**Background**

A dealer in welding and cutting equipment sells plasma sources and extraction fans to small fabrication shops. It wants a CNC plasma cutting table to complete the package. Its fitters install the table beside whichever source the customer buys.

**Goals**

- Cut steel, stainless and aluminium sheet of 1500 x 3000 mm, and carry 1100 kg of it.
- Move at 20 m/min, accelerate at 3 m/s² and keep the torch path within 0.25 mm.
- Carry the dealer's 120 A machine torch: 35 mm barrel, 3 kg with its lead, at least 80 mm of height travel. Hitting a tipped-up part must not damage it.
- Draw fume down at 0.5 m/s or more where the torch cuts. The dealer's fan gives 4100 m³/h at 1200 Pa through a 300 x 150 mm duct.
- Hold 300 kg of slag, which one person can empty without dismantling the bed.

**Constraints**

- 200 tables a year. Works cost below EUR 12,000 without source and fan; tooling below EUR 8,000 in all.
- Floor space in operation 4.3 x 2.8 m, height 1.9 m. A separate operator's station, if any, may take a further 0.8 x 0.8 m.
- Sheet support no higher than 900 mm. Net mass below 1600 kg.
- 380 V three-phase supply from a 16 A socket; 2.4 kW without the plasma source.
- Two-shift work among sparks and metal dust.
- EN 60204-1; emergency stops to ISO 13850, in reach of the operator and of anyone at either side.
- The maker is a medium-sized machine builder with machining, fabrication, finishing, electrical and assembly departments. It buys castings, forgings, mouldings, extrusions, drives and circuit boards from outside. Its laser table takes 2500 mm; its press brake takes 1250 mm at 40 tonnes.

---

## What has to move

The sheet weighs 1100 kg and the torch 3 kg, so the torch moves. A sliding sheet would need 1100 x 3 = 3300 N to accelerate and about 6 m of floor.

| Choice | Taken | Alternative | Why it loses |
|---|---|---|---|
| Long axis | Rack and pinion on both sides | Ball screws | 20 m/min on a 10 mm lead needs 2000 rpm; a 25 mm screw 3.3 m long whirls near 280 rpm on plain supports |
| Its drives | Two servos | One, on one side | 30 kg of carriage at the far side turns the gantry with 90 N x 1.67 m = 150 N m; its blocks stand 124 mm apart, so 0.01 mm of give at each moves the torch 0.27 mm |
| Bed | Welded tube | 20 mm side plates | About 450 kg more, which breaks the mass limit |
| Fume | Downdraft in three zones | One open chamber | 4100 m³/h over all three bays gives 0.25 m/s |
| Slag | Two drawers beside a central duct | One 380 mm drawer in the middle | Slopes of 45° would need 600 mm of fall under a 900 mm support |
| Controls | Free-standing console | Console beside the bed | It must clear the gantry's motor covers, so the width passes 3.1 m |

## A bed that carries sheet and guides

Sixty-nine loose slats, 3 mm thick and 52 mm apart, stand in four slotted carriers. A full sheet rests on 58 of them. The load is 10,800 N over 3016 mm, or 3.6 N/mm; an inner carrier takes 435/1500 of it, 1.04 N/mm. Under a slot 66 x 4.76 mm of plate remains: 1.04 x 1068² / 8 / 3456 = 43 MPa.

Five cross members pass the load to two 120 x 100 x 5 mm girders on six legs. Where a cross member meets it between legs, the girder sags less than 0.14 mm under a full sheet. This is vertical, and the torch follows the sheet by arc voltage.

Welding distorts the frame, so rails and racks get their own seat bars. The frame is stress relieved, then lands and 3 mm shoulders are milled in one clamping. The end caps follow, since they would stand in the cutter's run-out. The racks hang with their teeth down, out of the dust, and the side border overhangs the rails.

## Gantry and drives

The beam is a four-chamber aluminium extrusion. With I about 1.9 x 10⁷ mm⁴ and 300 N of carriage at mid-span, it sags 300 x 1992³ / (48 x 69,000 x 1.9 x 10⁷) = 0.04 mm. A steel tube would be stiffer, but needs welded seats, stress relief and more milling. The extrusion brings lands and shoulders with it, but its die is yet to be quoted against the EUR 8,000 for tooling.

Milled plates carry the beam. Feet reach from the rails out under the border, 8 mm below its lip, to the uprights. Each joint is squared, then reamed and dowelled as a set.

| Axis | Needed | Given |
|---|---|---|
| Y | 135 kg x 3 m/s² + about 100 N drag = 505 N | 2 x 2.4 N m x 10 x 0.94 / 18 mm = 2507 N |
| X | 30 kg x 3 m/s² + about 100 N drag = 190 N | 1.27 N m x 10 x 0.94 / 18 mm = 663 N |
| Z | about 75 N of weight | 0.85 x 2π x 0.4 N m / 4 mm = 534 N |

Masses and drag are estimates, and rotor inertia comes on top. The 750 W Y motors are generous: two of 400 W would give 1326 N, and are the first saving to try. At 20 m/min the pinions, 113 mm a turn, ask 1770 rpm of 3000 rpm motors.

Each drive plate slides in slots. A jack screw sets 0.08 mm of backlash on Y, and lock screws hold it.

## A lifter that may be hit

A 12 x 4 ball screw moves the slide 100 mm between two size 15 rails. It hangs in two fixed bearings and floats in a third below. An emergency stop cuts this motor too, and with gearbox friction alone the slide could sink onto a hand, so the motor has a spring-applied brake. The weight turns the motor's shaft with 75 N x 4 mm / (2π x 8) = 6 N mm, and the brake holds 100. With it the motor is 125 mm long and ends 25 mm under the head's roof.

The torch clamp sits on three steel balls in 90° cones, held by three pairs of magnets. In a collision it tips off, and one of three switches stops the program. A sheet guard keeps spatter off the screw, and bellows cover the X rails and rack.

## Fume and slag in one space

One bay is 1.58 x 0.97 m. With only its damper open, 1.14 m³/s / 1.53 m² = 0.75 m/s. A loose roof over the duct sheds slag into both drawers while fume passes under its eaves.

Each drawer holds 0.38 x 0.078 x 3.57 m = 0.106 m³, about 265 kg at an assumed 2500 kg/m³. With 150 kg in it and 40 kg of its own, a roller carries 466 N of its rated 1500, or 932 N where an uneven floor lets only two bear. The front rollers run in angles, the rear ones on the floor.

## Power, cables and stopping

Servos of 1900 W and a 240 W supply, at 90 percent efficiency, draw 2.4 kW. Three chains lead cables to the gantry, the carriage and the torch. The long one bends at 133 mm, over nine times the 14 mm torch lead.

Emergency stops on the console, on the motor cover at each end of the gantry and on a pull wire along each side open a two-channel relay. It cuts the servos, the lifter's motor and brake coil, the dampers and the torch start. The wires hang on floor posts, 0.13 m outside the motor covers, which need 0.11 m to come off.

## Materials and processes at 200 a year

| Family | Material | Process and what it asks |
|---|---|---|
| Frame | S235 tube, bar and angle | Sawn, drilled, welded; critical faces milled last |
| Slats, carriers | S235, 3 and 4.8 mm | Laser; carriers in two lengths for the 2500 mm table |
| Hoppers, duct, drawers | DC01; S235 roofs | Laser, fold, weld; lengths below 1250 mm |
| Side borders | S235, 4.76 mm | Four folded lengths each, for the 40 tonne brake |
| Skins, console | DC01, mostly 1.5 and 1.9 mm | Laser, fold or roll, weld, powder coat |
| Beam | 6063-T6 | Extruded, sawn, guide faces milled |
| Gantry plates, carriage, lifter | 6061-T6 plate | Milled, left bare |

Castings and moulded covers would spend the tooling money on patterns and moulds. Rails, racks, drives, ball screw, chains, bellows, torch and controls are bought.

## Order of assembly and service

Weld, relieve and mill the frame; add the end caps and paint. Fit feet, rails, racks and the gantry's feet, then borders, dampers, roofs, drawers, skirts and slats. The uprights with their drives follow, then the beam, carriage, lifter and torch, and last the bellows and covers. The console is wired apart; it and the four posts of the pull wires are anchored last.

The motor covers unhook. Each Y gearbox then draws out sideways with its plate, guard and pinion. Slats and duct roofs lift out.

## Check against the brief

| Target | Verdict |
|---|---|
| 1500 x 3000 mm | Met, narrowly: 1514 x 3020 mm between limit switches, so a full sheet must lie within 7 mm of the middle across the bed |
| Steel, stainless, aluminium | The torch cuts all three, but steel's sparks can light aluminium dust: cleaning between them, and the fan's filter, must be settled with the dealer before release |
| 1100 kg of sheet | Met: 43 MPa in the carriers, where S235 yields at 235 |
| 20 m/min | Met: 1770 of 3000 rpm |
| 3 m/s² | To be tested; force margin about five on Y, three on X |
| 0.25 mm path | To be tested; backlash at the racks takes a third, and the gearboxes' own, still to be specified, comes on top |
| Torch: 35 mm barrel, 3 kg, 80 mm travel | Met: 95 mm between limit switches; the brake holds sixteen times the weight |
| Collision | Release force to be tested |
| 0.5 m/s draught | Missed near the cross members between bays, where two open dampers give 0.37 m/s; elsewhere 0.75 m/s calculated, to be tested, since air also leaks in through the drawers under the hopper ends. The three zones must become five of 3 x 1.53 / 5 = 0.92 m², with shorter dampers: two open ones then give 1.14 / (2 x 0.92) = 0.62 m/s, which leaves a fifth of the air for leaks. The damper is still to be worked out: with its motor it is 595 mm long, a zone only 580 mm, and a shorter one takes more of the fan's 1200 Pa |
| 300 kg of slag, emptied by one person | Capacity met: 2 x 265 kg; push force to be tested |
| 4.3 x 2.8 m, 1.9 m high | Met: 3.84 x 2.75 m, 1.65 m, with the posts of the pull wires |
| Operator's station 0.8 x 0.8 m | Met: 0.63 x 0.67 m |
| Support below 900 mm | Met: 818 mm |
| Below 1600 kg | Met: rated 1270 kg; the estimated sum is nearer 1400 kg, to be weighed and the rating corrected |
| 380 V, 16 A, 2.4 kW | Met: at most 5 + 1.2 = 6.2 A a phase at rated load; at full speed and acceleration the axes need (505 + 190) N x 0.333 m/s = 231 W plus the rotors' share, far below the motors' 1900 W |
| Any source the dealer sells | Not shown: each one's signals must be checked against the console's 14-pole socket |
| Two-shift life | To be worked out for guides, ball screw and chains; bellows and wipers to be tested in sparks and dust |
| EN 60204-1, ISO 13850 | Reach met: the gantry's stops travel with it and can be 3.5 m from someone at the bed's end, so a latching pull wire runs along each side, 0.7 m up and with 3.6 m free to grasp; the rest to be tested |
| Works cost, tooling | Not costed: quotes and hours must show less than EUR 12,000 and EUR 8,000 before release; racks, folded skins and the single extrusion die serve them |

Emptying needs 3.1 m of free, level floor behind the bed, plus room for whoever pulls. This stays open: the dealer must still be asked whether its customers have it. The console tips easily until it is anchored, so the fitting instructions must have it held until its four floor anchors are tight.

The model below still lacks the smaller zones. They hold up its release, since they guard people from its fume.

design.py (build123d, millimetres) builds the pieces and their assembly, and ends with product, the parts list, where each made piece names the folder of its shop programs. Its other words: bodies: what moves as one, the first standing still; joins: how the copies of a body hold; joints: a tree, each at 0 in the pose drawn; stops: copies that meet at the end of a range; loops: pins that close a linkage; couples: gears, screws, belts and cables; cables: drawn only; order: each copy with the way it comes from, and how far; show: about six seconds of the product at work; slings: cloth or cord fast to two bodies; carries: the load of its use; yearly: how many are made in a year; spec: the ratings, loads, sizes and flows of such a product; drives: what moves each axis; tools: tool points with their payload; tolerances: datums, sizes and fits that matter, by piece. Part 1 of 5:

FILE: design.py
"""Gantry plasma cutting table, 1500 x 3000 mm, with its floor console.

x runs across the bed, y along it from the front face, z up from the floor. Stock lengths and bought parts stand on their
own origins; plates and covers share the origin of their link (bed, gantry, carriage, console), and with it their screw patterns.
"""
import math
from collections import defaultdict
from contextlib import contextmanager
from typing import NamedTuple

from build123d import *


UP, DOWN, RIGHT, LEFT, REAR, FRONT = (0, 0, 1), (0, 0, -1), (1, 0, 0), (-1, 0, 0), (0, 1, 0), (0, -1, 0)
SIDES = (1, -1)
LOW = (Align.CENTER, Align.CENTER, Align.MIN)


class Screws(NamedTuple):
    """A pattern of like screws: where their heads bear, and the way their shanks point."""
    head: str
    d: int
    length: int
    way: tuple
    points: list


def row(count, pitch, middle=0):
    return [middle + (k - (count - 1) / 2) * pitch for k in range(count)]


def ring(radius, angles):
    return [(radius * math.cos(math.radians(a)), radius * math.sin(math.radians(a))) for a in angles]


def moved(point, way, distance):
    return tuple(p + w * distance for p, w in zip(point, way))


def against(way):
    return tuple(-w for w in way)


# ---------------------------------------------------------------- stock and standard sizes
SKIN, SHEET, STRAP, LIGHT_PLATE = 1.52, 1.9, 3.04, 4.76  # steel sheet: 16, 14 and 11 gauge, 3/16 inch
BORDER_T = CARRIER_T = LIGHT_PLATE
THIN_PLATE, HALF_PLATE, PLATE, THICK_PLATE = 9.53, 12.7, 19.05, 25.4
PITCH = {3: 0.5, 4: 0.7, 5: 0.8, 6: 1, 8: 1.25, 20: 2.5}  # ISO 261
CLEAR = {3: 3.4, 4: 4.5, 5: 5.5, 6: 6.6, 8: 9}  # ISO 273
COUNTERBORE = {3: 6.5, 4: 8, 5: 10, 6: 11, 8: 15}
CAP_HEAD = {3: (5.5, 2.5), 4: (7, 3), 5: (8.5, 4), 6: (10, 5), 8: (13, 6)}  # ISO 4762: diameter, key
BUTTON_HEAD = {4: (7.6, 2.2, 2.5), 5: (9.5, 2.75, 3), 6: (10.5, 3.3, 4)}  # ISO 7380: diameter, height, key
WASHER, WASHER_T = {6: (6.4, 12), 8: (8.4, 16)}, 1.6  # ISO 7089: bore, outside
CLINCH = {3: (4.2, 6.3, 1.5), 4: (5.4, 7.9, 2), 5: (6.4, 8.7, 2), 6: (8.7, 11, 4)}  # shank, body, height
DOWEL_D, DOWEL_L, LEAD_IN = 10, 24, 0.5
STUD_D, STUD_L = 8, 10  # weld boss, tapped M5
SQUARE = (45, 135, 225, 315)


class Guide(NamedTuple):
    """A profile rail and its runner block."""
    width: float
    height: float
    waist: float
    screw: int
    hole: float
    head: float
    sink: float
    top: float
    gap: float
    block_w: float
    block_l: float
    steel_l: float
    along: float
    across: float
    deep: float


GUIDE_20 = Guide(20, 17.5, 14.6, 5, 6, 9.5, 8.5, 30, 4.6, 44, 77.5, 50.5, 36, 32, 6)
GUIDE_15 = Guide(15, 15, 11, 4, 4.5, 7.5, 5.3, 28, 4.3, 34, 61.4, 39.4, 26, 26, 5)
RAIL_PITCH = 60


class Drive(NamedTuple):
    """An AC servo on a planetary gearbox, with its pinion."""
    flange: int
    motor_l: int
    motor_pilot: int
    motor_circle: int
    motor_shaft: int
    gearbox_l: int
    pilot: int
    circle: int
    shaft: int
    shaft_l: int
    key: int
    screw: int
    hub: int
    teeth_at: float  # from the gearbox's face to the near side of the teeth
    hub_l: float
    torque: float  # N m, rated


Y_DRIVE = Drive(80, 130, 70, 90, 19, 95, 60, 70, 20, 40, 6, 6, 32, 23.5, 11.5, 2.4)  # 750 W
X_DRIVE = Drive(60, 110, 50, 70, 14, 75, 40, 52, 14, 28, 5, 5, 28, 12, 8.5, 1.27)  # 400 W
GEAR_RATIO, EFFICIENCY, MODULE, PINION_TEETH, PRESSURE_ANGLE, BACKLASH = 10, 0.94, 1.5, 24, 20, 0.04
PINION_R, TOOTH_PITCH = MODULE * PINION_TEETH / 2, math.pi * MODULE
RACK, RACK_TEETH, RACK_HOLES, RACK_HOLE_AT, RACK_SINK = 17, 191, row(7, 125), 10.2, 6  # square section; holes from the tooth tips
RACK_L = RACK_TEETH * TOOTH_PITCH
Y_RACKS, X_RACKS = row(4, RACK_L), row(2, RACK_L)  # butted lengths
SHOULDER = 3  # height of the milled edges that rails and racks are pressed against
BUFFER_L = 15
BIG_SENSOR, SMALL_SENSOR = (12, 80), (8, 50)  # inductive switches, fine thread: diameter, length
BIG_GAP, SMALL_GAP = 2, 1.2  # they switch at 4 and at 2 mm
EARTH_LUG_T, EARTH_LUG_L, LOCK_WASHER_T = 1, 22, 0.6
GROMMET = (32, 40, 48, 2.2)  # bore, hole, flange and its thickness


class Earth(NamedTuple):
    """An earth point for one wire: the bare face under its lug, the way of its screw, and the way the wire leaves."""
    point: tuple
    way: tuple
    lead: tuple


class Chain(NamedTuple):
    """A cable chain: the fixed pin, the way it sets out, the way to its other run, and where the moving pin stands."""
    name: str
    width: int
    height: int
    links: int
    start: tuple
    out: tuple
    inward: tuple
    span: float
    end: float


LINK_PITCH, LINK_WALL, LINK_PIN, LINK_BEND, LINK_SAG, CHAIN_END_L, CHAIN_BOLTS = 87, 4, 16, 44, 2, 70, 44

# ---------------------------------------------------------------- bed
BED_X, BED_L, BED_TOP = 925, 3800, 800
BED_MID = BED_L / 2
LEG, TUBE_WALL, TUBE_R, LEG_X, LEG_YS = 100, 5, 8, 840, (76, 1678, 3280)
INNER_X, OUTER_X = LEG_X - LEG / 2, LEG_X + LEG / 2
FOOT_D, FOOT_H, FOOT_STUD, FOOT_STUD_L, LEG_PLATE, LEG_PLATE_Z = 115, 18, 20, 110, 110, 76
GIRDER_Z, GIRDER_H, LOWER_Z = 600, 120, 205
GIRDER_TOP = GIRDER_Z + GIRDER_H
CROSS_Z, CROSS_H, CROSS_WALL, CROSS_YS = 612, 60, 4, (76, 1144, 2212, 3280, 3720)
BAY_L = CROSS_YS[1] - CROSS_YS[0] - LEG
BAY_YS = [(a + b) / 2 for a, b in zip(CROSS_YS[:3], CROSS_YS[1:])]
CARRIER_XS, CARRIER_YS, CARRIER_TOP, SLOT_W = (-640, -230, 230, 640), (40, 2226, 3760), 797, 3.5
SLATS, SLAT_PITCH, SLAT_Y, SLAT_L, SLAT_Z, SLAT_TIP, SLAT_NOTCH = 69, 52, 172, 1560, 728, 818, 10
SLAT_TEETH, SLAT_TOOTH_PITCH, SLAT_TOOTH_H = 49, 31.5, 28
SLAT_YS = [SLAT_Y + k * SLAT_PITCH for k in range(SLATS)]
HOPPER = [(INNER_X, 670), (540, 420), (540, 404)]  # falls at 45 degrees
DUCT_W, DUCT_H, DUCT_L, DUCT_Y, DUCT_Z = 300, 150, 1100, 100, LOWER_Z + LEG  # the fan's EN 1505 duct of 300 x 150 fits its end
DUCT_TOP, DUCT_YS = DUCT_Z + DUCT_H, row(3, DUCT_L, DUCT_Y + 1.5 * DUCT_L)
DAMPER, DAMPER_AT, DAMPER_FLANGE, DAMPER_T = (130, 500, 50), -75, 25, 1.5  # clear width, length and height; from a duct length's middle
DAMPER_MOTOR, DAMPER_TORQUE, DAMPER_SECONDS = (66, 70, 110), 4, 2.5
DAMPER_YS = [y + DAMPER_AT for y in DUCT_YS]
ROOF_X, ROOF_Z, SADDLE_X, SADDLE_PITCH, DAMPER_WAY = 195, 490, 80, 880, (110, 490)  # eaves of the 45 degree roofs; cable way under them
DRAWER_X, DRAWER_W, DRAWER_Z, DRAWER_TOP, DRAWER_RIM, DRAWER_Y, DRAWER_L = 368, 380, 320, 400, 20, 120, 1190  # three welded lengths
DRAWER_END = DRAWER_Y + 3 * DRAWER_L
ROLLER_D, ROLLER_W, ROLLER_GAP, ROLLER_STUD, AXLE = 60, 16, 4, (8, 16), 25
RUNNER, RUNNER_T, RUNNER_PLAY, RUNNER_L = 40, 4, 2, LEG_YS[2] - LEG_YS[0] + LEG - 10
RUNNER_X = DRAWER_W / 2 + ROLLER_GAP + ROLLER_W + RUNNER_PLAY + RUNNER_T  # from a drawer's middle to the back of its runners
AXLE_ATS = [(DRAWER_Y - SHEET - AXLE / 2, DUCT_Z + RUNNER_T + ROLLER_D / 2), (DRAWER_END - AXLE / 2, ROLLER_D / 2)]  # in the runners, on the floor
DRAWER_STOP, DRAWER_TRAVEL = (16, 40, 36), 2 * (LEG_YS[1] - AXLE_ATS[0][0])
DRAWER_STOP_Y = (DRAWER_TRAVEL + ROLLER_D + DRAWER_STOP[1]) / 2  # from a runner's middle
STAND_TOP, STAND_FLANGE, HANDLE, HANDLE_Z = 580, 25, (160, 45, 14), 550  # handle: span, height, diameter
FRONT_CAP_D, REAR_CAP_D, CAP_RETURN, FRONT_CAP_Z, REAR_CAP_Z = 92, 70, 65, 215, 590
BORDER_LIP, BORDER_Z, BORDER_PARTS = (5, 8), 676, 4  # four lengths for the 40 tonne brake, butt welded and ground flush
BORDER_L = (BED_L - FRONT_CAP_D - REAR_CAP_D - 2) / BORDER_PARTS
BORDER_YS = row(BORDER_PARTS, BORDER_L, (FRONT_CAP_D + BED_L - REAR_CAP_D) / 2)
PANEL_Z, PANEL_TOP, PANEL_SLANT, BAND_X, BAND_W = 216, 702, 39.5, -724, 200
PANEL_RUN = (PANEL_TOP - PANEL_Z) * math.tan(math.radians(PANEL_SLANT))
SKIRT_Z, SKIRT_TOP, SKIRT_Y, SKIRT_FLANGE, SKIRT_TAB, BATTEN, BATTEN_T = 217, 608, 32, 34, 36, 30, 5
SKIRT_L = 2 * (LEG_YS[1] - SKIRT_Y) / 3  # three lengths, TIG stitched, filled and ground flush
REAR_SKIRT_Y = LEG_YS[2] + LEG / 2
SEAT_W, SEAT_T, RACK_SEAT_W, RACK_SEAT_T, RACK_TOP, RACK_BACK = 40, 10, 36, 8, 712, 6
Y_RAIL_L, Y_RAIL_Z = 3600, GIRDER_TOP + SEAT_T
RACK_SEAT_L = len(Y_RACKS) * RACK_L
Y_RACK_X = OUTER_X + RACK_SEAT_T
Y_PINION_Z = RACK_TOP - RACK + MODULE - PINION_R
Y_STOP_X, Y_STOP_W, Y_STOP_H, Y_DOG_L, Y_DOG_H, Y_BUFFER_H = 876, 20, 62, 60, 32, 50  # the switches trip 3020 apart
TRAY_W, TRAY_H, TRAY_T, ARM_W, ARM_T, ARM_L, ARM_HOLES = 110, 40, 2, 40, 8, 255, (20, 50)
Y_TRAY_X, Y_TRAY_YS, Y_ARM_PITCH = -1005, (330, 2130), 760
Y_ARM_YS = [y for a, b in zip(LEG_YS, LEG_YS[1:]) for y in row(2, Y_ARM_PITCH, (a + b) / 2) if y < Y_TRAY_YS[1]]
SOCKET_AT, WORK_LEAD_AT, WORK_BOSS, WORK_LUG_T = (-700, 450), (-720, 255), (20, 14), 3  # torch socket and work lead on the rear
PULL_X, PULL_YS, PULL_Z, PULL_POST, PULL_TOP, PULL_FOOT = 1310, (60, BED_L - 60), 700, 40, 760, (100, 120)  # posts of the pull wires, lower than the sheet
PULL_SWITCH, PULL_NOSE, PULL_WIRE_D, TENSIONER_W = (40, 80, 36), 30, 4, 20
FERRULE = (8, TENSIONER_W / 2)  # on both ends of a pull wire: diameter, length
PULL_WIRE_X, PULL_WIRE_YS = PULL_X + (PULL_POST + PULL_SWITCH[2]) / 2, (PULL_YS[0] + PULL_SWITCH[0] / 2, PULL_YS[1] + TENSIONER_W)

# ---------------------------------------------------------------- gantry: its origin lies on the floor under the beam's middle
GANTRY_Y, Y_RANGE = 1520, (-1000, 2050)
UPRIGHT_X, UPRIGHT_Y, UPRIGHT_Z, FOOT_X, Y_BLOCK_Y = 940, 105, 590, 815, 62  # under the shrouds
FOOT_Z = Y_RAIL_Z + GUIDE_20.top
BEAM_X, BEAM_Z, BEAM_TOP, BEAM_FRONT, BEAM_REAR, LIP_Y, LIP_T = 1040, 920, 1062, -60, 70, -105, 10
BEAM_WALL, BEAM_BACK, BEAM_RIB, RIB_Y, RIB_Z, CHAMBER_R = 12, 7, 6, 5, 978, 3
SEAT_Z = BEAM_Z - PLATE
BELL, BELL_EARS, BELL_BORE, MESH_PLAY = 96, 140, 81, 5  # Y motor plate: square boss, width, bore round the gearbox, setting range
BELL_X = UPRIGHT_X + PLATE + THIN_PLATE
GUARD, GUARD_H, GUARD_GAP = 76, 27, 5  # round each Y pinion
X_RAIL_L, FRONT_RAIL_Z, TOP_RAIL_Y, X_RACK_Y = 1700, 1000, -35, 43
X_STROKE, X_BLOCK_X = 1530, 40
X_STOP_L, X_STOP_H, X_STOP_T, X_DOG_L, X_DOG_W, STRIKER_X = 26, 112, 17, 52, 22, 37  # the switches trip 1514 apart
X_STOP_X, X_DOG_Z = X_STROKE / 2 + STRIKER_X + BUFFER_L + X_DOG_L, (X_STOP_H - X_DOG_W) / 2
BELLOWS = (-113, 106, 932, 1115)  # front, rear, bottom, top
FOLDS, FOLD_DEPTH, FABRIC = 32, 33, 1  # a fold opens to 58, and needs 54 at the end of the stroke
SHROUD_XS, SHROUD_NOTCH = (933, 1057), (992, 934)
SHROUD = [(0, 1140), (117, 1140, 6), (117, 828), (172, 708), (133, 587)]
SHROUD_INSIDE, STAY_Y, STAY_W = SHROUD_XS[1] - SHEET, 52, 30
COVER_Y = 88
HOOK_ZS, HOOK_NECK, HOOK_DROP, HOOK_NOSE, HOOK_PLAY = (1085, 850, 640), 14, 10, 7, 0.4
COVER = [(1057, 590), (1165, 590), (1215, 640), (1215, 840), (1120, 945), (1120, 1135)]
COVER_R = 13
COVER_TAB = [(1142, 1222), (1085, 1222), (1057, 1135)]
VENT_AT, VENT_L, VENT_W, VENT_SLANT, VENT_PITCH = (1115, 760), 66, 7, -25, 47
GANTRY_STOP_Z, BEAM_WAY = 795, (35, 1015)  # stop button and cable way
X_TRAY_Y, X_TRAY_XS, X_ARM_XS = 174, (-900, 1030), (-780, -60, 780)
BOX_L, BOX_W, BOX_H, BOX_HOLES, GANTRY_BOX_Z = 120, 36, 22, 106, 845  # sensor distributor
BOX_SOCKETS, BOX_TRUNK, CARRIAGE_BOX_AT = [(x, y) for y in row(2, 18) for x in row(4, 15, -13.5)], (33, 0), (-55, 170)

# ---------------------------------------------------------------- carriage: the gantry's origin, moved to the middle of the head
CARRIAGE_X, Z_STROKE = 50, 100
X_RANGE = (-X_STROKE / 2 - CARRIAGE_X, X_STROKE / 2 - CARRIAGE_X)
HEAD_X, HEAD_Z, HEAD_TOP, HEAD_FRONT, HEAD_SEAM, HEAD_REAR = 85, 942, 1340, -375, -239, 260
HEAD_CHAMFER, HEAD_SLOPE, HEAD_FLANGE, HEAD_TAIL_Z = 28, 53, 20, 1060
PANE_T, WINDOW_W, WINDOW_ZS, NOTCH = 2, 38, (1089, 1283), (54, 29, 90)  # notch: half widths below and above, height
PLATE_X, FACE_Z = 81, 945
BACK_Y = BEAM_FRONT - GUIDE_20.top
FACE_Y, DECK_Z = BACK_Y - PLATE, BEAM_TOP + GUIDE_20.top
DECK_TOP = DECK_Z + PLATE
X_PINION_Y = X_RACK_Y + MODULE - PINION_R
X_MOTOR_PLATE, LUG = (79, -10, 68), (40, 76, 88, 16)  # half width, front, rear; width, front, rear, height
HOOD, COLLAR, SLEEVE_WALL, SLEEVE_R = (120, 80, 57), (100, 80, 72), 2, 10
SIDE_WINDOW = (144, 195, 1095, 1180)
SERVICE_WAY, SERVICE_LAP = ((-200, 190), (1135, 1305)), 18  # in the left side, for the plugs, motors and switches
Z_RAIL_X, Z_RAIL_Z, Z_RAIL_L, Z_BLOCK_ZS = 42, 1120, 260, (1135, 1200)
SLIDE_X, SLIDE_TOP, GROOVE_X, GROOVE_D, ARM_Z = 62, 1252, 23.5, 16, 1075
SLIDE_Y, SLIDE_Z = FACE_Y - GUIDE_15.top, ARM_Z + PLATE
SCREW_Y, SCREW_D, SCREW_LEAD, JOURNAL, DRIVE_END = -130, 12, 4, 10, 8
NUT_D, NUT_L, NUT_FLANGE, NUT_FLAT, NUT_T, NUT_CIRCLE = 24, 40, 40, 30, 10, 32  # ball nut 1204
BEARING_6200, BEARING_608 = (10, 16.4, 30, 9), (8, 12.5, 22, 7)  # bore, inner ring, outside, width
BLOCK_X, BLOCK_Y, STOP_RING, BEARING_LIP = 22, -151, 6, 6
UPPER_RING_D = 24  # passes between the heads of the ball nut's screws
UPPER_BLOCK_Z, LOWER_BLOCK_TOP = SLIDE_Z + NUT_T + STOP_RING, SLIDE_Z + NUT_T - NUT_L - Z_STROKE - STOP_RING
THREAD_ZS = (LOWER_BLOCK_TOP - 2, UPPER_BLOCK_Z + BEARING_LIP)
UPPER_BLOCK_TOP = THREAD_ZS[1] + 2 * BEARING_6200[3]
SPACER_D, SPACER_BORE, SPACER_CHAMFER = 15, 10.2, 0.3
SPACER_L, JOURNAL_L, COUPLING, COUPLING_HUB, Z_MOTOR_Z, Z_BRACKET_T = 5, 36, (20, 25), 9, 1188, 10
COUPLING_Z = THREAD_ZS[1] + JOURNAL_L
Z_MOTOR = (36, 125, 22, 28, 20)  # diameter, length with the brake, boss, bolt circle, shaft length
Z_BRAKE_L = 35  # on the motor's upper end
Z_MOTOR_TORQUE, Z_MOTOR_RPM = 0.4, 375  # 20 W at 3000 rpm, geared 8:1
FLAG_Z, FLAG_H, Z_SENSOR_X, Z_TRIP = 1243, 16, 72, 2.5  # the switches trip so far before the stops
TORCH_Y, TORCH_D, TORCH_TIP, TORCH_L, NOZZLE_L = -307, 35, 908, 270, 40  # the tip reaches 10 below the slats' points
SHIELD_TAB = (17, 32)  # for the plate sensor's wire: radius, height over the tip
MOUNT_D, MOUNT_HOLE, MOUNT_CIRCLE, MAGNET, MAGNET_PROUD, SLIT = 90, 46, 66, (12, 4), 0.9, 2
BALL_D, BALL_SUNK, CONE_D, CONE_PILOT, CONE_DEEP = 12.7, 6.4, 16, 5, 6.5  # the 90 degree seats catch 8, more than the barrel's play of 5.5
BALLS, MAGNETS, SEAT_SWITCHES = (ring(MOUNT_CIRCLE / 2, range(first, 360, 120)) for first in (30, 90, 60))
CLAMP_Z = SLIDE_Z - BALL_SUNK + BALL_D / 2 + BALL_D / math.sqrt(2) - CONE_D / 2
SPLASH_Y, SPLASH_TOP, SPLASH_SLOT = -222, 1070, (30, 970)  # slot for the torch arm: half width, bottom
PLATE_SENSOR, PLATE_SENSOR_AT = (40, 70, 28), (-55, BACK_Y, 1195)

Y_CHAIN = Chain("Y", 100, 75, 23, (Y_TRAY_X, 2015, LOWER_Z + TRAY_T + 37.5), FRONT, UP, 266, 2015 - GANTRY_Y + LINK_PITCH / 2)
X_CHAIN = Chain("X", 100, 75, 14, (110, X_TRAY_Y, BEAM_Z + TRAY_T + 37.5), RIGHT, UP, 266, 112)
Z_CHAIN = Chain("Z", 80, 62, 7, (0, -15, 1426), UP, FRONT, -15 - TORCH_Y, -52)
RISER_W, RISER_ZS = 68, (1186, 1245, HEAD_TOP)
HOOD_Z = X_CHAIN.start[2] + X_CHAIN.span - X_CHAIN.height / 2 - SLEEVE_WALL + HOOD[1] / 2
COLLAR_Y = Z_CHAIN.start[1] + Z_CHAIN.height / 2 + SLEEVE_WALL - COLLAR[1] / 2

# ---------------------------------------------------------------- console: its origin lies on the floor under the middle of its front
CONSOLE_AT, CASE_X, CASE_D, CASE_Z, CASE_TOP, CASE_R, CASE_REAR_R = (2020, 176), 280, 554, 50, 925, 35, 12
PLINTH_OUT, GROOVE_Y, GROOVE_HALF, GROOVE_WIDE, GROOVE_ZS, GROOVE_DEEP = 30, 286, 18, 41, (235, 250, 722, 737), 15
DOOR_X, DOOR_ZS, DOOR_GAP, DOOR_WAY = 234, (84, 887), 4, (220, 110, 820)
SEAL_W, SEAL_T, RIB_H, DOOR_HOOK, DOOR_LEAN = 10, 2.6, 24, 8, 0.3  # the seal is 2.5 of foam on its adhesive
RIB_X = DOOR_WAY[0] - 0.5 - STRAP / 2
INLET, INLET_AT, INLET_SLOTS, MAT = (204, 18), (435, 720), (13, 12, 150, 8), (164, 10)  # filter grille; slots: count, pitch, length, width
ANCHORS = [(s * 215, y) for s in SIDES for y in (45, 490)]  # holes for M10 floor anchors
NECK_IN, NECK_R, NECK_YS, BUTTON_PITCH, BUTTON_Z, PANEL_HOLE = 12, 27, (292, 388), 127, 959, 22.3
DESK_Z, DESK_TOP, DESK_Y, DESK_BOW, DESK_R, DESK_OVER, KNEE_Y = 995, 1118, 4, 80, 930, 9, 325
SLOPE, SLOPE_L, HOUSING_L, HOUSING_D = 60, 410, 380, 118
SCREEN, SCREEN_AT, PAD, PAD_AT = (295, 205), 164, (222, 65, 15), (10, 340)
HATCH = (440, 30, 352)  # width, from and to along the slope
FAN, FAN_T, FAN_FLANGE, FAN_HOLE, FAN_PITCH, FAN_GUARD_T, FAN_AT = 140, 25, 4.2, 108, 124.5, 1.6, (465, 130)
BACKPLATE, BACKPLATE_T = (430, 690), 2.28
BACKPLATE_Y, BACKPLATE_Z = CASE_D - SHEET - STUD_L - BACKPLATE_T, 465
GLANDS, GLAND_Z = {"mains": (190, 25), "power": (-40, 40), "signal": (-120, 40), "dampers": (40, 25), "source": (110, 25), "stops": (-190, 25)}, 85  # x, thread
MAINS_PLUG_D, MAINS_PLUG_L = 66, 140
MAINS_PLUG_AT = (-60, CASE_D + 480, MAINS_PLUG_D / 2)  # on the floor behind it
CONSOLE_STOP, RESET_BUTTON, MAIN_SWITCH = (130, 840), (130, 772), (130, 700)  # on the left side
# on the backplate: x to the right and y up from its middle
AMPLIFIER, AMPLIFIER_ATS = (55, 170, 150), [(x, 225) for x in (-165, -95, -25)]
FILTER, FILTER_AT = (60, 130, 60), (150, -220)
BOARD, BOARD_T, BOARD_AT, BOARD_HOLES, BOARD_SPACER, BOARD_PLUG_H = (180, 130), 1.6, (115, 225), (170, 120), 8, 10
AMPLIFIER_PLUGS = {"supply": (-14, 30, (14, 60)), "motor": (-14, -45, (14, 44)), "command": (13, 20, (16, 54)), "encoder": (13, -50, (14, 26))}
BOARD_PLUGS = {"supply": (-83, 0), "left": (-55, -57), "right": (-15, -57), "carriage": (30, -57), "safety": (-83, 30), "source": (83, -35), "height": (83, 15),
               "inputs": (-45, 57), "commands": (15, 57), "buttons": (57, 57)}
DUCT_SIZE, WIRE_DUCT_YS, DIN_L, DIN_X, DIN_YS = (380, 40, 50), (100, -115), 250, -65, (-10, -220)
DIN_DEVICES = {"Main breaker": (-160, 0, 54, 3, 72, 84), "Control breaker": (-120, 0, 18, 1, 72, 84), "Contactor": (-85, 0, 45, 6, 86, 84),  # x, rail, width, poles, depth, height
               "Safety relay": (-36, 0, 45, 6, 114, 99), "Power supply": (22, 0, 63, 3, 114, 125), "Terminal strip": (-65, 1, 160, 20, 48, 84)}

SLOPE_PLANE = Plane((0, KNEE_Y, DESK_TOP), RIGHT, (0, -math.sin(math.radians(SLOPE)), math.cos(math.radians(SLOPE))))
OUTWARD = tuple(SLOPE_PLANE.z_dir)
GEAR_PLANE = Plane((0, BACKPLATE_Y, BACKPLATE_Z), RIGHT, FRONT)


def on_slope(x, along, out=0):
    return tuple(SLOPE_PLANE.from_local_coords((x, along, out)))


def chain_bolts(chain, moving, lid):
    """The two inserts of a chain's end bracket, on the face of its inner (1) or outer (-1) lid."""
    across = tuple(Vector(chain.inward).cross(Vector(chain.out)))
    point = moved(chain.start, chain.out, moving * chain.end - LINK_PITCH / 2)
    point = moved(point, chain.inward, chain.span - lid * chain.height / 2 if moving else lid * chain.height / 2)
    return [moved(point, across, s * CHAIN_BOLTS / 2) for s in SIDES]


def earth_screw(earth):
    return Screws("button", 5, 10, earth.way, [moved(earth.point, earth.way, -EARTH_LUG_T - LOCK_WASHER_T)])


# ---------------------------------------------------------------- earth points
MAINS_EARTH, DOOR_STRAP, MACHINE_EARTH = (Earth((-245, CASE_D - SHEET - STUD_L, z), REAR, UP) for z in (400, 300, 200))
BACKPLATE_STRAP, BACKPLATE_EARTH = Earth((-245, CASE_D - SHEET - STUD_L, 600), REAR, DOWN), Earth((-185, 56, 0), DOWN, LEFT)  # the second on the backplate
SHELL_EARTHS = (MAINS_EARTH, DOOR_STRAP, MACHINE_EARTH, BACKPLATE_STRAP)
DOOR_EARTH = Earth((-150, SHEET + STUD_L, 300), FRONT, DOWN)
BED_EARTHS = [Earth((-LEG_X, y, LOWER_Z - STUD_L), UP, lead) for y, lead in ((2567, RIGHT), (2500, LEFT))]
GANTRY_EARTHS = [Earth((x, X_TRAY_Y + 43, BEAM_Z + TRAY_T + STUD_L), DOWN, lead) for x, lead in ((-650, LEFT), (-200, RIGHT))]
CARRIAGE_EARTH = Earth((0, 240, DECK_TOP), DOWN, RIGHT)

# ---------------------------------------------------------------- screw patterns; those of a side are given for the right one
# Every screw and lock nut of the gantry and the carriage goes in with medium threadlocker, but for the earth screws.
BORDER_SCREWS = Screws("button", 6, 12, RIGHT, [(INNER_X - BORDER_T, y, 687) for y in row(4, 230)])
DAMPER_SCREWS = Screws("button", 5, 10, DOWN, [(x, y, DAMPER_T) for x in row(2, DAMPER[0] + DAMPER_FLANGE + 2) for y in row(2, 400)])
DRAWER_STOP_SCREWS = Screws("cap", 6, 16, RIGHT, [(0, y, RUNNER_T + DRAWER_STOP[2] / 2) for y in row(2, 22)])
HANDLE_SCREWS = Screws("button", 6, 12, REAR, [(x, DRAWER_END, HANDLE_Z) for x in row(2, HANDLE[0])])
PANEL_SCREWS = Screws("button", 5, 10, FRONT, [(x, SHEET, z) for x, z in ((-760, 345), (-760, 684), (-450, 684), (-330, 345), (-60, 684), (200, 345), (350, 684), (760, 345), (760, 684))])
SKIRT_SCREWS = Screws("button", 5, 8, UP, [(OUTER_X + BATTEN / 2, y, SKIRT_Z) for y in row(3, 420)])
CORNER_SCREWS = Screws("button", 5, 8, LEFT, [(BED_X + SKIN, s * (1.5 * SKIRT_L - 11), 587) for s in SIDES])
REAR_SKIRT_SCREWS = Screws("button", 5, 8, FRONT, [(s * LEG_X, REAR_SKIRT_Y + SKIN, z) for s in SIDES for z in (350, 550)])
Y_RAIL_SCREWS = Screws("cap", 5, 16, DOWN, [(LEG_X, y, Y_RAIL_Z + GUIDE_20.height - GUIDE_20.sink) for y in row(Y_RAIL_L // RAIL_PITCH, RAIL_PITCH)])
Y_RACK_SCREWS = Screws("cap", 5, 16, LEFT, [(Y_RACK_X + RACK - RACK_SINK, y, RACK_TOP - RACK + RACK_HOLE_AT) for y in RACK_HOLES])
Y_STOP_SCREWS = Screws("cap", 5, 30, DOWN, [(0, y, Y_DOG_H - 9) for y in row(3, 17, 31)])
Y_STOPS = [(GANTRY_Y + Y_RANGE[0] - UPRIGHT_Y - BUFFER_L, 1), (GANTRY_Y + Y_RANGE[1] + UPRIGHT_Y + BUFFER_L, -1)]
Y_TRAY_SCREWS = Screws("button", 5, 10, UP, [moved(p, DOWN, TRAY_T) for p in chain_bolts(Y_CHAIN, False, -1)])
Y_ARM_SCREWS = Screws("button", 5, 16, UP, [(Y_TRAY_X - TRAY_W / 2 + ARM_L - x, y, LOWER_Z - ARM_T) for y in Y_ARM_YS for x in ARM_HOLES])
WORK_LEAD_SCREW = Screws("cap", 8, 16, FRONT, [(WORK_LEAD_AT[0], REAR_SKIRT_Y + WORK_BOSS[1] + WORK_LUG_T + WASHER_T, WORK_LEAD_AT[1])])
PULL_SCREWS = Screws("cap", 4, 10, LEFT, [(PULL_POST / 2 + 4, 0, PULL_Z + s * (PULL_SWITCH[1] / 2 + 8)) for s in SIDES])

Y_BLOCK_SCREWS = Screws("cap", 5, 16, DOWN, [(LEG_X + x, s * Y_BLOCK_Y + y, FOOT_Z + 11) for s in SIDES for x in row(2, GUIDE_20.across) for y in row(2, GUIDE_20.along)])
FOOT_SCREWS = Screws("cap", 8, 35, LEFT, [(UPRIGHT_X + PLATE, y, FOOT_Z + PLATE / 2) for y in (-85, -25, 25, 85)])
FOOT_DOWELS = [(UPRIGHT_X, s * 55, FOOT_Z + PLATE / 2) for s in SIDES]
SEAT_SCREWS = Screws("cap", 8, 25, DOWN, [(UPRIGHT_X + PLATE / 2, y, BEAM_Z - 9) for y in (-85, -28, 28, 85)])
SEAT_DOWELS = [(UPRIGHT_X + PLATE / 2, s * 56, SEAT_Z) for s in SIDES]
BEAM_SCREWS = Screws("cap", 8, 30, UP, [(x, s * 30, SEAT_Z) for x in (976, 1016) for s in SIDES])
BEAM_DOWELS = [(996, s * 30, BEAM_Z) for s in SIDES]
Y_GEARBOX_SCREWS = Screws("cap", 6, 25, RIGHT, [(UPRIGHT_X - HALF_PLATE - SKIN, y, Y_PINION_Z + z) for y, z in ring(Y_DRIVE.circle / 2, SQUARE)])
Y_LOCK_SCREWS = Screws("cap", 8, 25, LEFT, [(BELL_X + WASHER_T, s * 61, Y_PINION_Z + z) for s in SIDES for z in row(2, 60)])
Y_JACK_SCREW = Screws("cap", 5, 60, DOWN, [(UPRIGHT_X - HALF_PLATE / 2, 0, FOOT_Z + PLATE)])
Y_SENSORS = [(Y_STOP_X + Y_STOP_W / 2 + BIG_GAP, s * 75, 741) for s in SIDES]
GANTRY_BOX_SCREWS = Screws("cap", 4, 20, LEFT, [(UPRIGHT_X + PLATE + 8, y, GANTRY_BOX_Z) for y in row(2, BOX_HOLES)])
TOW_SCREWS = Screws("cap", 6, 16, LEFT, [(UPRIGHT_X + PLATE + STRAP, s * 25, UPRIGHT_Z + 13) for s in SIDES])
TOW_CHAIN_SCREWS = Screws("button", 5, 10, DOWN, [(-x, 0, z + STRAP) for x, _, z in chain_bolts(Y_CHAIN, True, -1)])
SHROUD_SCREWS = Screws("button", 6, 12, LEFT, [(SHROUD_XS[1], s * 76, SEAT_Z + PLATE / 2) for s in SIDES])
STAY_SCREWS = Screws("button", 5, 12, UP, [(UPRIGHT_X + 8, s * STAY_Y, UPRIGHT_Z - STRAP) for s in SIDES])
COVER_SCREWS = Screws("button", 5, 10, UP, [(SHROUD_XS[1] + 21, y, z) for _, y, z in STAY_SCREWS.points])
FRONT_RAIL_SCREWS = Screws("cap", 5, 20, REAR, [(x, BEAM_FRONT - GUIDE_20.height + GUIDE_20.sink, FRONT_RAIL_Z) for x in row(X_RAIL_L // RAIL_PITCH + 1, RAIL_PITCH)])
TOP_RAIL_SCREWS = Screws("cap", 5, 20, DOWN, [(x, TOP_RAIL_Y, BEAM_TOP + GUIDE_20.height - GUIDE_20.sink) for x, _, _ in FRONT_RAIL_SCREWS.points])
X_RACK_SCREWS = Screws("cap", 5, 20, DOWN, [(x + hole, X_RACK_Y + RACK_HOLE_AT, BEAM_TOP + RACK - RACK_SINK) for x in X_RACKS for hole in RACK_HOLES])
X_STOP_SCREWS = Screws("cap", 6, 20, REAR, [(X_STOP_L / 2, 7 - X_STOP_T, s * 40) for s in SIDES])
END_PLATE_SCREWS = Screws("button", 5, 12, LEFT, [(BEAM_X + SHEET, y, z + s * BEAM_WALL / 2) for y, z, s in ((-25, BEAM_TOP, -1), (40, BEAM_TOP, -1), (RIB_Y, BEAM_Z, 1))])
ARM_SCREWS = Screws("button", 5, 16, UP, [(x, X_TRAY_Y + TRAY_W / 2 - ARM_L + y, BEAM_Z - ARM_T) for x in X_ARM_XS for y in ARM_HOLES])
X_TRAY_SCREWS = Screws("button", 5, 10, UP, [moved(p, DOWN, TRAY_T) for p in chain_bolts(X_CHAIN, False, -1)])

X_BLOCK_HOLES = [(s * X_BLOCK_X + a, b) for s in SIDES for a in row(2, GUIDE_20.along) for b in row(2, GUIDE_20.across)]
DECK_BLOCK_SCREWS = Screws("cap", 5, 16, DOWN, [(x, TOP_RAIL_Y + y, DECK_Z + 11) for x, y in X_BLOCK_HOLES])
FACE_BLOCK_SCREWS = Screws("cap", 5, 16, REAR, [(x, BACK_Y - 11, FRONT_RAIL_Z + z) for x, z in X_BLOCK_HOLES])
FACE_SCREWS = Screws("cap", 6, 25, REAR, [(x, FACE_Y + 7, DECK_Z + PLATE / 2) for x in (-68, -28, 28, 68)])
FACE_DOWELS = [(s * 11, BACK_Y, DECK_Z + PLATE / 2) for s in SIDES]
X_GEARBOX_SCREWS = Screws("cap", 5, 12, UP, [(x, X_PINION_Y + y, DECK_Z - 4) for x, y in ring(X_DRIVE.circle / 2, SQUARE)])
X_LOCK_SCREWS = Screws("cap", 6, 30, DOWN, [(s * 48, X_PINION_Y + y, DECK_TOP + WASHER_T) for s in SIDES for y in row(2, 46)])
X_JACK_SCREW = Screws("cap", 5, 30, FRONT, [(0, LUG[2], DECK_Z - 5)])
LUG_SCREWS = Screws("cap", 5, 30, DOWN, [(s * 13, (LUG[1] + LUG[2]) / 2, DECK_TOP) for s in SIDES])
X_SENSORS = [(s * 60, BEAM_FRONT - X_STOP_T - SMALL_GAP, FRONT_RAIL_Z - X_DOG_Z) for s in SIDES]
STRIKER_SCREWS = Screws("cap", 6, 30, FRONT, [(x, BACK_Y + 16, FRONT_RAIL_Z + X_DOG_Z) for x in row(3, 22)])
CARRIAGE_BOX_SCREWS = Screws("cap", 4, 20, DOWN, [(CARRIAGE_BOX_AT[0], y, DECK_TOP + 8) for y in row(2, BOX_HOLES, CARRIAGE_BOX_AT[1])])
FRAME_SCREWS = [Screws("button", 4, 10, (-s, 0, 0), [(s * (PLATE_X + STRAP), y, z) for y, z in ((0, DECK_Z + 11), (75, DECK_Z + 11), (FACE_Y + 10, 1045), (FACE_Y + 10, 975))]) for s in SIDES]
ROOF_SCREWS = Screws("button", 4, 10, DOWN, [(s * 66, FACE_Y + PLATE / 2, HEAD_TOP) for s in SIDES])
TAIL_SCREWS = Screws("button", 4, 10, FRONT, [(s * 30, HEAD_REAR, DECK_Z + PLATE / 2) for s in SIDES])
HEAD_SCREWS = Screws("button", 4, 8, REAR, [(s * (HEAD_X - 12), HEAD_SEAM - SKIN, z) for s in SIDES for z in (HEAD_Z + 14, HEAD_TOP - 14)])  # a bent key reaches them at the cover's open ends
SERVICE_SCREWS = Screws("button", 4, 8, RIGHT, [(-HEAD_X - SKIN, y, z + s * SERVICE_LAP / 2) for y in row(3, 185, sum(SERVICE_WAY[0]) / 2) for z, s in zip(SERVICE_WAY[1], (-1, 1))])
HOOD_SCREWS = Screws("button", 5, 10, UP, [(x - CARRIAGE_X, y, z - SLEEVE_WALL) for x, y, z in chain_bolts(X_CHAIN, True, 1)])
COLLAR_SCREWS = Screws("button", 5, 10, FRONT, [moved(p, REAR, SLEEVE_WALL) for p in chain_bolts(Z_CHAIN, False, -1)])
Z_RAIL_SCREWS = Screws("cap", 4, 20, REAR, [(s * Z_RAIL_X, FACE_Y - GUIDE_15.height + GUIDE_15.sink, z) for s in SIDES for z in row(5, RAIL_PITCH, Z_RAIL_Z)])
UPPER_BLOCK_SCREWS, LOWER_BLOCK_SCREWS, Z_BRACKET_SCREWS = (
    Screws("cap", 5, 30, FRONT, [(s * 17, BACK_Y, z) for s in SIDES]) for z in (UPPER_BLOCK_Z + 8, FACE_Z + 6.5, Z_MOTOR_Z - Z_BRACKET_T / 2))
BEARING_CAP_SCREWS = Screws("cap", 3, 8, DOWN, [(x, SCREW_Y + y, UPPER_BLOCK_TOP + STRAP) for x in row(2, 33) for y in row(2, 30)])
Z_MOTOR_SCREWS = Screws("cap", 3, 12, UP, [(x, SCREW_Y + y, Z_MOTOR_Z - Z_BRACKET_T + 3.5) for x, y in ring(Z_MOTOR[3] / 2, SQUARE)])
SPLASH_SCREWS = Screws("button", 4, 8, UP, [(s * 16, BLOCK_Y + 8, FACE_Z - SKIN) for s in SIDES])
PLATE_SENSOR_SCREWS = Screws("cap", 4, 10, FRONT, [moved(PLATE_SENSOR_AT, (0, 4, s * (PLATE_SENSOR[1] / 2 + 8)), 1) for s in SIDES])
Z_SENSORS = [(Z_SENSOR_X, SLIDE_Y + STRAP + SMALL_GAP, z) for z in row(2, Z_STROKE + FLAG_H - 2 * Z_TRIP, FLAG_Z - Z_STROKE / 2)[::-1]]
SLIDE_SCREWS = Screws("cap", 4, 25, REAR, [(s * Z_RAIL_X + x, SLIDE_Y - 21, zb + z) for s in SIDES for zb in Z_BLOCK_ZS for x in row(2, GUIDE_15.across) for z in row(2, GUIDE_15.along)])
TORCH_ARM_SCREWS = Screws("cap", 6, 30, UP, [(s * Z_RAIL_X, SLIDE_Y - THICK_PLATE / 2, ARM_Z) for s in SIDES])
NUT_SCREWS = Screws("cap", 4, 20, DOWN, [(x, SCREW_Y + y, SLIDE_Z + NUT_T) for x, y in ring(NUT_CIRCLE / 2, SQUARE)])
FLAG_SCREWS = Screws("button", 4, 10, FRONT, [(x, SLIDE_Y + STRAP, FLAG_Z) for x in (35, 52)])
RISER_SCREWS = Screws("button", 5, 10, REAR, [(s * 12, SLIDE_Y - THICK_PLATE - STRAP, RISER_ZS[0] + 14) for s in SIDES])
RISER_CHAIN_SCREWS = Screws("button", 5, 10, FRONT, [moved(p, REAR, STRAP) for p in chain_bolts(Z_CHAIN, True, 1)])
CLAMP_SCREW = Screws("cap", 6, 25, REAR, [(31, TORCH_Y - 14, CLAMP_Z + 11.5)])
TORCH_SENSORS = [(x, TORCH_Y + y, CLAMP_Z) for x, y in SEAT_SWITCHES]

DOOR_SCREWS = Screws("button", 6, 12, REAR, [(s * 105, 0, 841) for s in SIDES])
INLET_SCREWS = Screws("button", 4, 25, RIGHT, [(-CASE_X - INLET[1], INLET_AT[0] + y, INLET_AT[1] + z) for y in row(2, 164) for z in row(2, 184)])
FAN_SCREWS = Screws("button", 4, 35, LEFT, [(CASE_X, FAN_AT[0] + y, FAN_AT[1] + z) for y in row(2, FAN_PITCH) for z in row(2, FAN_PITCH)])
BACKPLATE_SCREWS = Screws("button", 5, 10, REAR, [(x, BACKPLATE_Y, z) for x in row(2, BACKPLATE[0] - 30) for z in row(2, BACKPLATE[1] - 70, BACKPLATE_Z)])
SCREEN_SCREWS = Screws("button", 5, 10, OUTWARD, [on_slope(x, SCREEN_AT + y, -SHEET - STUD_L - 2) for x in row(2, 360) for y in row(2, 180)])
PAD_SCREWS = Screws("button", 4, 8, OUTWARD, [on_slope(PAD_AT[0] + x, PAD_AT[1], -SHEET) for x in row(2, 180)])
HATCH_SCREWS = Screws("button", 5, 8, OUTWARD, [on_slope(x, y, -HOUSING_D - SKIN) for x in row(2, HATCH[0] + 30) for y in (HATCH[1] + 15, HATCH[2] - 15)])
AMPLIFIER_SCREWS = Screws("cap", 4, 10, DOWN, [(x, y + s * (AMPLIFIER[1] / 2 + 8), 4) for x, y in AMPLIFIER_ATS for s in SIDES])
FILTER_SCREWS = Screws("cap", 4, 10, DOWN, [(FILTER_AT[0], FILTER_AT[1] + s * (FILTER[1] / 2 + 8), 4) for s in SIDES])
BOARD_SCREWS = Screws("cap", 3, 16, DOWN, [(BOARD_AT[0] + x, BOARD_AT[1] + y, BOARD_SPACER + BOARD_T) for x in row(2, BOARD_HOLES[0]) for y in row(2, BOARD_HOLES[1])])
WIRE_DUCT_SCREWS = Screws("button", 4, 8, DOWN, [(x, y, 2) for y in WIRE_DUCT_YS for x in row(2, 340)])
DIN_SCREWS = Screws("button", 4, 8, DOWN, [(DIN_X + x, y, 1) for y in DIN_YS for x in row(2, DIN_L - 24)])
GEAR_SCREWS = (AMPLIFIER_SCREWS, FILTER_SCREWS, BOARD_SCREWS, WIRE_DUCT_SCREWS, DIN_SCREWS, earth_screw(BACKPLATE_EARTH))


# ---------------------------------------------------------------- features
def at(point, way=UP, x_way=None):
    return (Plane(point, x_way, way) if x_way else Plane(point, z_dir=way)).location


def block(xs, ys, zs, mode=Mode.ADD):
    with Locations((sum(xs) / 2, sum(ys) / 2, sum(zs) / 2)):
        Box(abs(xs[1] - xs[0]), abs(ys[1] - ys[0]), abs(zs[1] - zs[0]), mode=mode)


def rounds(points, way, d, length, mode=Mode.ADD):
    with Locations(*[at(p, way) for p in points]):
        Cylinder(d / 2, length, align=LOW, mode=mode)


def holes(points, way, d, depth):
    rounds(points, way, d, depth, Mode.SUBTRACT)


def seat(point, way, d, depth):
    """A fitting bore with its lead-in."""
    holes([point], way, d, depth)
    with Locations(at(point, way)):
        Cone(d / 2 + LEAD_IN, d / 2, LEAD_IN, align=LOW, mode=Mode.SUBTRACT)


def reamed(points, way):
    """Blind dowel holes, with the drilled room for the reamer's lead."""
    holes(points, way, DOWEL_D, DOWEL_L / 2 + 1)
    holes(points, way, DOWEL_D - 0.2, DOWEL_L / 2 + 1.5)
    with Locations(*[at(moved(p, way, DOWEL_L / 2 + 1.5), way) for p in points]):
        Cone(DOWEL_D / 2 - 0.1, 0, 0.3 * (DOWEL_D - 0.2), align=LOW, mode=Mode.SUBTRACT)


def clearance(screws, sunk=False):
    holes(screws.points, screws.way, CLEAR[screws.d], screws.length)
    if sunk:
        holes(screws.points, against(screws.way), COUNTERBORE[screws.d], 40)


def tapped(screws, through=0):
    """The thread, two pitches past the tip, and the drilled room behind it; or through so much further."""
    depth = screws.length + (through or 2 * PITCH[screws.d])
    holes(screws.points, screws.way, screws.d, depth)
    if not through:
        holes(screws.points, screws.way, round(screws.d - PITCH[screws.d], 1), depth + 2 * PITCH[screws.d])


def clinched(screws):
    holes(screws.points, screws.way, CLINCH[screws.d][0], screws.length)


def shifted(screws, *places):
    """The same pattern, once at each place."""
    way = (places[0] * Pos(screws.way)).position - places[0].position
    return screws._replace(way=tuple(way), points=[tuple((place * Pos(p)).position) for place in places for p in screws.points])


def corner(a, b, c, radius, offset=0.0):
    """Start, middle and end of the arc that rounds corner b, moved to the left by offset."""
    u, v = (b - a).normalized(), (c - b).normalized()
    turn = math.atan2(u.cross(v).Z, u.dot(v))
    hand = math.copysign(1, turn)
    centre = b - u * radius * math.tan(abs(turn) / 2) + Vector(-u.Y, u.X) * radius * hand
    return [centre + Vector(w.Y, -w.X) * (radius * hand - offset) for w in (u, (u + v).normalized(), v)]


def face_through(stations):
    """A face whose rim runs through points and arcs."""
    edges = [Edge.make_three_point_arc(*s) for s in stations if len(s) == 3]
    edges += [Edge.make_line(s[-1], n[0]) for s, n in zip(stations, stations[1:] + stations[:1]) if (s[-1] - n[0]).length > 1e-6]
    return Face(Wire(edges))


def outline(points):
    """A polygon; a third number rounds that corner."""
    p = [Vector(q[:2]) for q in points]
    return face_through([corner(p[k - 1], p[k], p[(k + 1) % len(p)], q[2]) if len(q) > 2 else [p[k]] for k, q in enumerate(points)])


def rectangle(us, vs, radius=0):
    return outline([(u, v, radius)[:3 if radius else 2] for u, v in ((us[0], vs[0]), (us[1], vs[0]), (us[1], vs[1]), (us[0], vs[1]))])


def strip(points, t):
    """The section of a bent sheet: the metal lies left of the points. A third number is the inner radius, which else is t."""
    p, faces = [Vector(q[:2]) for q in points], []
    for offset in (0, t):
        ends = [[q + Vector(-w.Y, w.X).normalized() * offset] for q, w in ((p[0], p[1] - p[0]), (p[-1], p[-1] - p[-2]))]
        bends = [corner(a, b, c, (*q, t)[2] + t * ((b - a).cross(c - b).Z > 0), offset) for a, b, c, q in zip(p, p[1:], p[2:], points[1:])]
        faces.append([ends[0], *bends, ends[1]])
    return face_through(faces[0] + [s[::-1] for s in faces[1][::-1]])


def prism(way, span, section, mode=Mode.ADD):
    """Extrudes a section along x (drawn in y, z), y (drawn in x, z) or z."""
    plane = {RIGHT: Plane.YZ.offset(span[0]), REAR: Plane.XZ.offset(-span[0]), UP: Plane.XY.offset(span[0])}[way]
    extrude(plane * section, span[1] - span[0], dir=way, mode=mode)


def cut(way, span, section):
    prism(way, span, section, Mode.SUBTRACT)


def slots(screws, way, along, play):
    """Slots in place of clearance holes, to let a plate move by the play."""
    with BuildSketch(*[Plane(p, along, way) for p in screws.points]) as shape:
        SlotCenterToCenter(play, CLEAR[screws.d])
    extrude(shape.sketch, screws.length, dir=way, mode=Mode.SUBTRACT)

def tray(plane, points, t, heights):
    """A sheet on the plane, with a flange of the given height on each edge; the points run anticlockwise round its outside."""
    p, n = [Vector(q) for q in points], len(points)
    ways = [(p[(k + 1) % n] - p[k]).normalized() for k in range(n)]
    inset = [2 * t * bool(h) for h in heights]
    base = [p[k] + (ways[k] * inset[k - 1] - ways[k - 1] * inset[k]) / ways[k - 1].cross(ways[k]).Z for k in range(n)]
    extrude(plane * outline([(q.X, q.Y) for q in base]), t, dir=plane.z_dir)
    for k in filter(heights.__getitem__, range(n)):
        slants = [ways[j % n].dot(ways[k]) * bool(heights[j % n]) for j in (k - 1, k + 1)]
        reliefs = [t if slant > 0.01 else 8 * t if slant < -0.01 else 0 for slant in slants]  # where two flanges meet out of square
        a, b = plane.from_local_coords(base[k] + ways[k] * reliefs[0]), plane.from_local_coords(base[(k + 1) % n] - ways[k] * reliefs[1])
        along = (b - a).normalized()
        side = Plane(b, along.cross(plane.z_dir), -along)
        extrude(side * strip([(0, 0), (2 * t, 0), (2 * t, heights[k])], t), (b - a).length, dir=-along)
        close = [(t - 0.2) * (bool(heights[j % n]) and abs(ways[j % n].dot(ways[k])) < 0.01) for j in (k + 1, k - 1)]  # closes a square corner
        if any(close):
            extrude(side.offset(-close[0]) * rectangle((t, 2 * t), (2 * t, heights[k])), (b - a).length + sum(close), dir=-along)


def box_section(w, h, wall, radius):
    with BuildSketch() as section:
        RectangleRounded(w, h, radius)
        RectangleRounded(w - 2 * wall, h - 2 * wall, radius - wall, mode=Mode.SUBTRACT)
    return section.sketch


def angle_section(leg, t):
    return outline([(0, 0), (leg, 0), (leg, t), (t, t), (t, leg), (0, leg)])


def turned(profile):
    """Revolves (radius, z) points about z."""
    revolve(Plane.XZ * outline(profile), Axis.Z)


def mirrored(part, plane):
    with BuildPart() as other:
        add(part)
        mirror(about=plane, mode=Mode.REPLACE)
    return other.part


def both(size):
    return (-size / 2, size / 2)


# ---------------------------------------------------------------- bed: frame
def make_leg_plate():
    with BuildPart() as plate:
        prism(UP, (0, HALF_PLATE), rectangle(both(LEG_PLATE), both(LEG_PLATE), 4))
        holes([(0, 0, 0)], UP, FOOT_STUD + 2, HALF_PLATE)  # the foot screws into a nut welded over it
    return plate.part


def make_leg():
    with BuildPart() as leg:
        prism(UP, (LEG_PLATE_Z + HALF_PLATE, GIRDER_Z), box_section(LEG, LEG, TUBE_WALL, TUBE_R))
        holes([(-LEG / 2, 0, 150)], RIGHT, 6.6, TUBE_WALL)  # vent
    return leg.part


def make_rear_leg():
    with BuildPart() as leg:
        add(make_leg())
        tapped(REAR_SKIRT_SCREWS._replace(points=[(0, LEG / 2 + SKIN, z) for _, _, z in REAR_SKIRT_SCREWS.points[:2]]))
    return leg.part


def frame_tube(length, height, wall):
    """A tube along x, vented from below."""
    with BuildPart() as tube:
        prism(RIGHT, both(length), box_section(LEG, height, wall, TUBE_R))
        holes([(length / 4, 0, -height / 2)], UP, 6.6, wall)
    return tube.part


def make_lower_rail():
    with BuildPart() as tube:
        prism(RIGHT, both(LEG_YS[1] - LEG_YS[0] - LEG), box_section(LEG, LEG, TUBE_WALL, TUBE_R))
        tapped(Y_ARM_SCREWS._replace(points=[(x, y, -LEG / 2) for x in row(2, Y_ARM_PITCH) for y in row(2, ARM_HOLES[1] - ARM_HOLES[0])]))
    return tube.part


def make_lower_cross():
    return frame_tube(2 * INNER_X, LEG, TUBE_WALL)


def make_cross_member():
    return frame_tube(2 * INNER_X, CROSS_H, CROSS_WALL)


def make_right_girder():
    with BuildPart() as girder:
        prism(REAR, (SHEET, BED_L - SHEET), Pos(LEG_X, GIRDER_Z + GIRDER_H / 2) * box_section(LEG, GIRDER_H, TUBE_WALL, TUBE_R))
        tapped(shifted(BORDER_SCREWS, *[Pos(0, y) for y in BORDER_YS]))
        tapped(shifted(Y_STOP_SCREWS, *[at((Y_STOP_X, y, GIRDER_TOP), UP, (s, 0, 0)) for y, s in Y_STOPS]))
    return girder.part


def make_left_girder():
    return mirrored(make_right_girder(), Plane.YZ)


def make_rail_seat():
    """The welded frame is stress relieved; then the lands and shoulders of rail and rack are milled and tapped in one clamping."""
    low, high, edge = LEG_X - SEAT_W / 2, LEG_X + SEAT_W / 2, LEG_X - GUIDE_20.width / 2
    with BuildPart() as bar:
        block((low, high), both(Y_RAIL_L), (GIRDER_TOP, Y_RAIL_Z))
        block((low, edge), both(Y_RAIL_L), (Y_RAIL_Z, Y_RAIL_Z + SHOULDER))
        tapped(Y_RAIL_SCREWS, through=SEAT_T)
    return bar.part


def make_rack_seat():
    top = RACK_TOP + RACK_BACK
    with BuildPart() as bar:
        block((OUTER_X, Y_RACK_X), both(RACK_SEAT_L), (top - RACK_SEAT_W, top))
        block((Y_RACK_X, Y_RACK_X + SHOULDER), both(RACK_SEAT_L), (RACK_TOP, top))
        tapped(shifted(Y_RACK_SCREWS, *[Pos(0, y) for y in Y_RACKS]), through=RACK_SEAT_T)
    return bar.part


def make_skirt_batten():
    with BuildPart() as batten:
        prism(REAR, both(3 * SKIRT_L - 2 * SKIRT_TAB - 4), Pos(OUTER_X, SKIRT_Z + SKIN) * angle_section(BATTEN, BATTEN_T))
        tapped(shifted(SKIRT_SCREWS, *[Pos(0, y) for y in row(3, SKIRT_L)]))
    return batten.part


def carrier(start, end):
    """Its slots are masked from the paint, since the arc's current returns through them."""
    with BuildPart() as comb:
        with BuildSketch(Plane.YZ):
            add(rectangle((start, end), (CROSS_Z + CROSS_H, CARRIER_TOP)))
            with Locations(*[(y, SLAT_Z + SLAT_NOTCH) for y in SLAT_YS if start < y < end]):
                Rectangle(SLOT_W, CARRIER_TOP - SLAT_Z, align=(Align.CENTER, Align.MIN), mode=Mode.SUBTRACT)
        extrude(amount=CARRIER_T / 2, both=True)
    return comb.part


def make_front_carrier():  # two lengths meet on a cross member, for the 2500 laser table
    return carrier(*CARRIER_YS[:2])


def make_rear_carrier():
    return carrier(*CARRIER_YS[1:])


def make_slat():
    tip, root = SLAT_TIP - SLAT_Z, SLAT_TIP - SLAT_Z - SLAT_TOOTH_H
    base = SLAT_TOOTH_PITCH / 2 - 2
    teeth = [p for x in row(SLAT_TEETH, SLAT_TOOTH_PITCH)[::-1] for p in ((x + base, root), (x + 1, tip), (x - 1, tip), (x - base, root))]
    with BuildPart() as slat:
        with BuildSketch(Plane.XZ):
            Polygon((-SLAT_L / 2, 0), (SLAT_L / 2, 0), (SLAT_L / 2, root), *teeth, (-SLAT_L / 2, root), align=None)
            with Locations(*[(x, 0) for x in CARRIER_XS]):
                Rectangle(CARRIER_T + 1.2, 2 * SLAT_NOTCH, mode=Mode.SUBTRACT)
        extrude(amount=STRAP / 2, both=True)
    return slat.part


# ---------------------------------------------------------------- bed: slag and fume
def make_hopper_side():
    with BuildPart() as side:
        prism(REAR, both(BAY_L - 2 * SHEET), strip(HOPPER[::-1], SHEET))
    return side.part


def make_hopper_end():
    with BuildPart() as end:
        prism(REAR, both(SHEET), outline(HOPPER + [(-x, z) for x, z in HOPPER[::-1]]))
        block(both(DUCT_W + 2), both(SHEET), (DUCT_Z, DUCT_TOP + 1), Mode.SUBTRACT)  # drops over the duct
        holes([(DAMPER_WAY[0], -SHEET, DAMPER_WAY[1])], REAR, GROMMET[1], 2 * SHEET)
    return end.part


def make_duct_trough():
    half, top = DUCT_W / 2, DUCT_H - SKIN
    with BuildPart() as trough:
        prism(REAR, both(DUCT_L), strip([(-half, top), (-half, 0), (half, 0), (half, top)], SKIN))
    return trough.part


def make_duct_lid():
    with BuildPart() as lid:
        block(both(DUCT_W), both(DUCT_L), (-SKIN, 0))
        cut(UP, (-SKIN, 0), Pos(0, DAMPER_AT) * rectangle(both(DAMPER[0]), both(DAMPER[1]), 1))
        clinched(shifted(DAMPER_SCREWS, Pos(0, DAMPER_AT)))
    return lid.part


def make_duct_cap():
    with BuildPart() as cap:
        block(both(DUCT_W), (-SKIN, 0), (0, DUCT_H))
    return cap.part


def make_roof_saddle():
    ridge = ROOF_Z + ROOF_X
    half = [(SADDLE_X, DUCT_TOP), (SADDLE_X, ridge - SADDLE_X), (10, ridge - 10)]
    with BuildPart() as saddle:
        prism(REAR, both(STRAP), outline(half + [(-x, z) for x, z in half[::-1]]))
    return saddle.part


def make_duct_roof():
    """Sheds the slag into both drawers while the fume passes under its eaves; it lifts out between the carriers."""
    with BuildPart() as roof:
        prism(REAR, both(BAY_L - 12), strip([(-ROOF_X, ROOF_Z), (0, ROOF_Z + ROOF_X), (ROOF_X, ROOF_Z)], SHEET))
    return roof.part
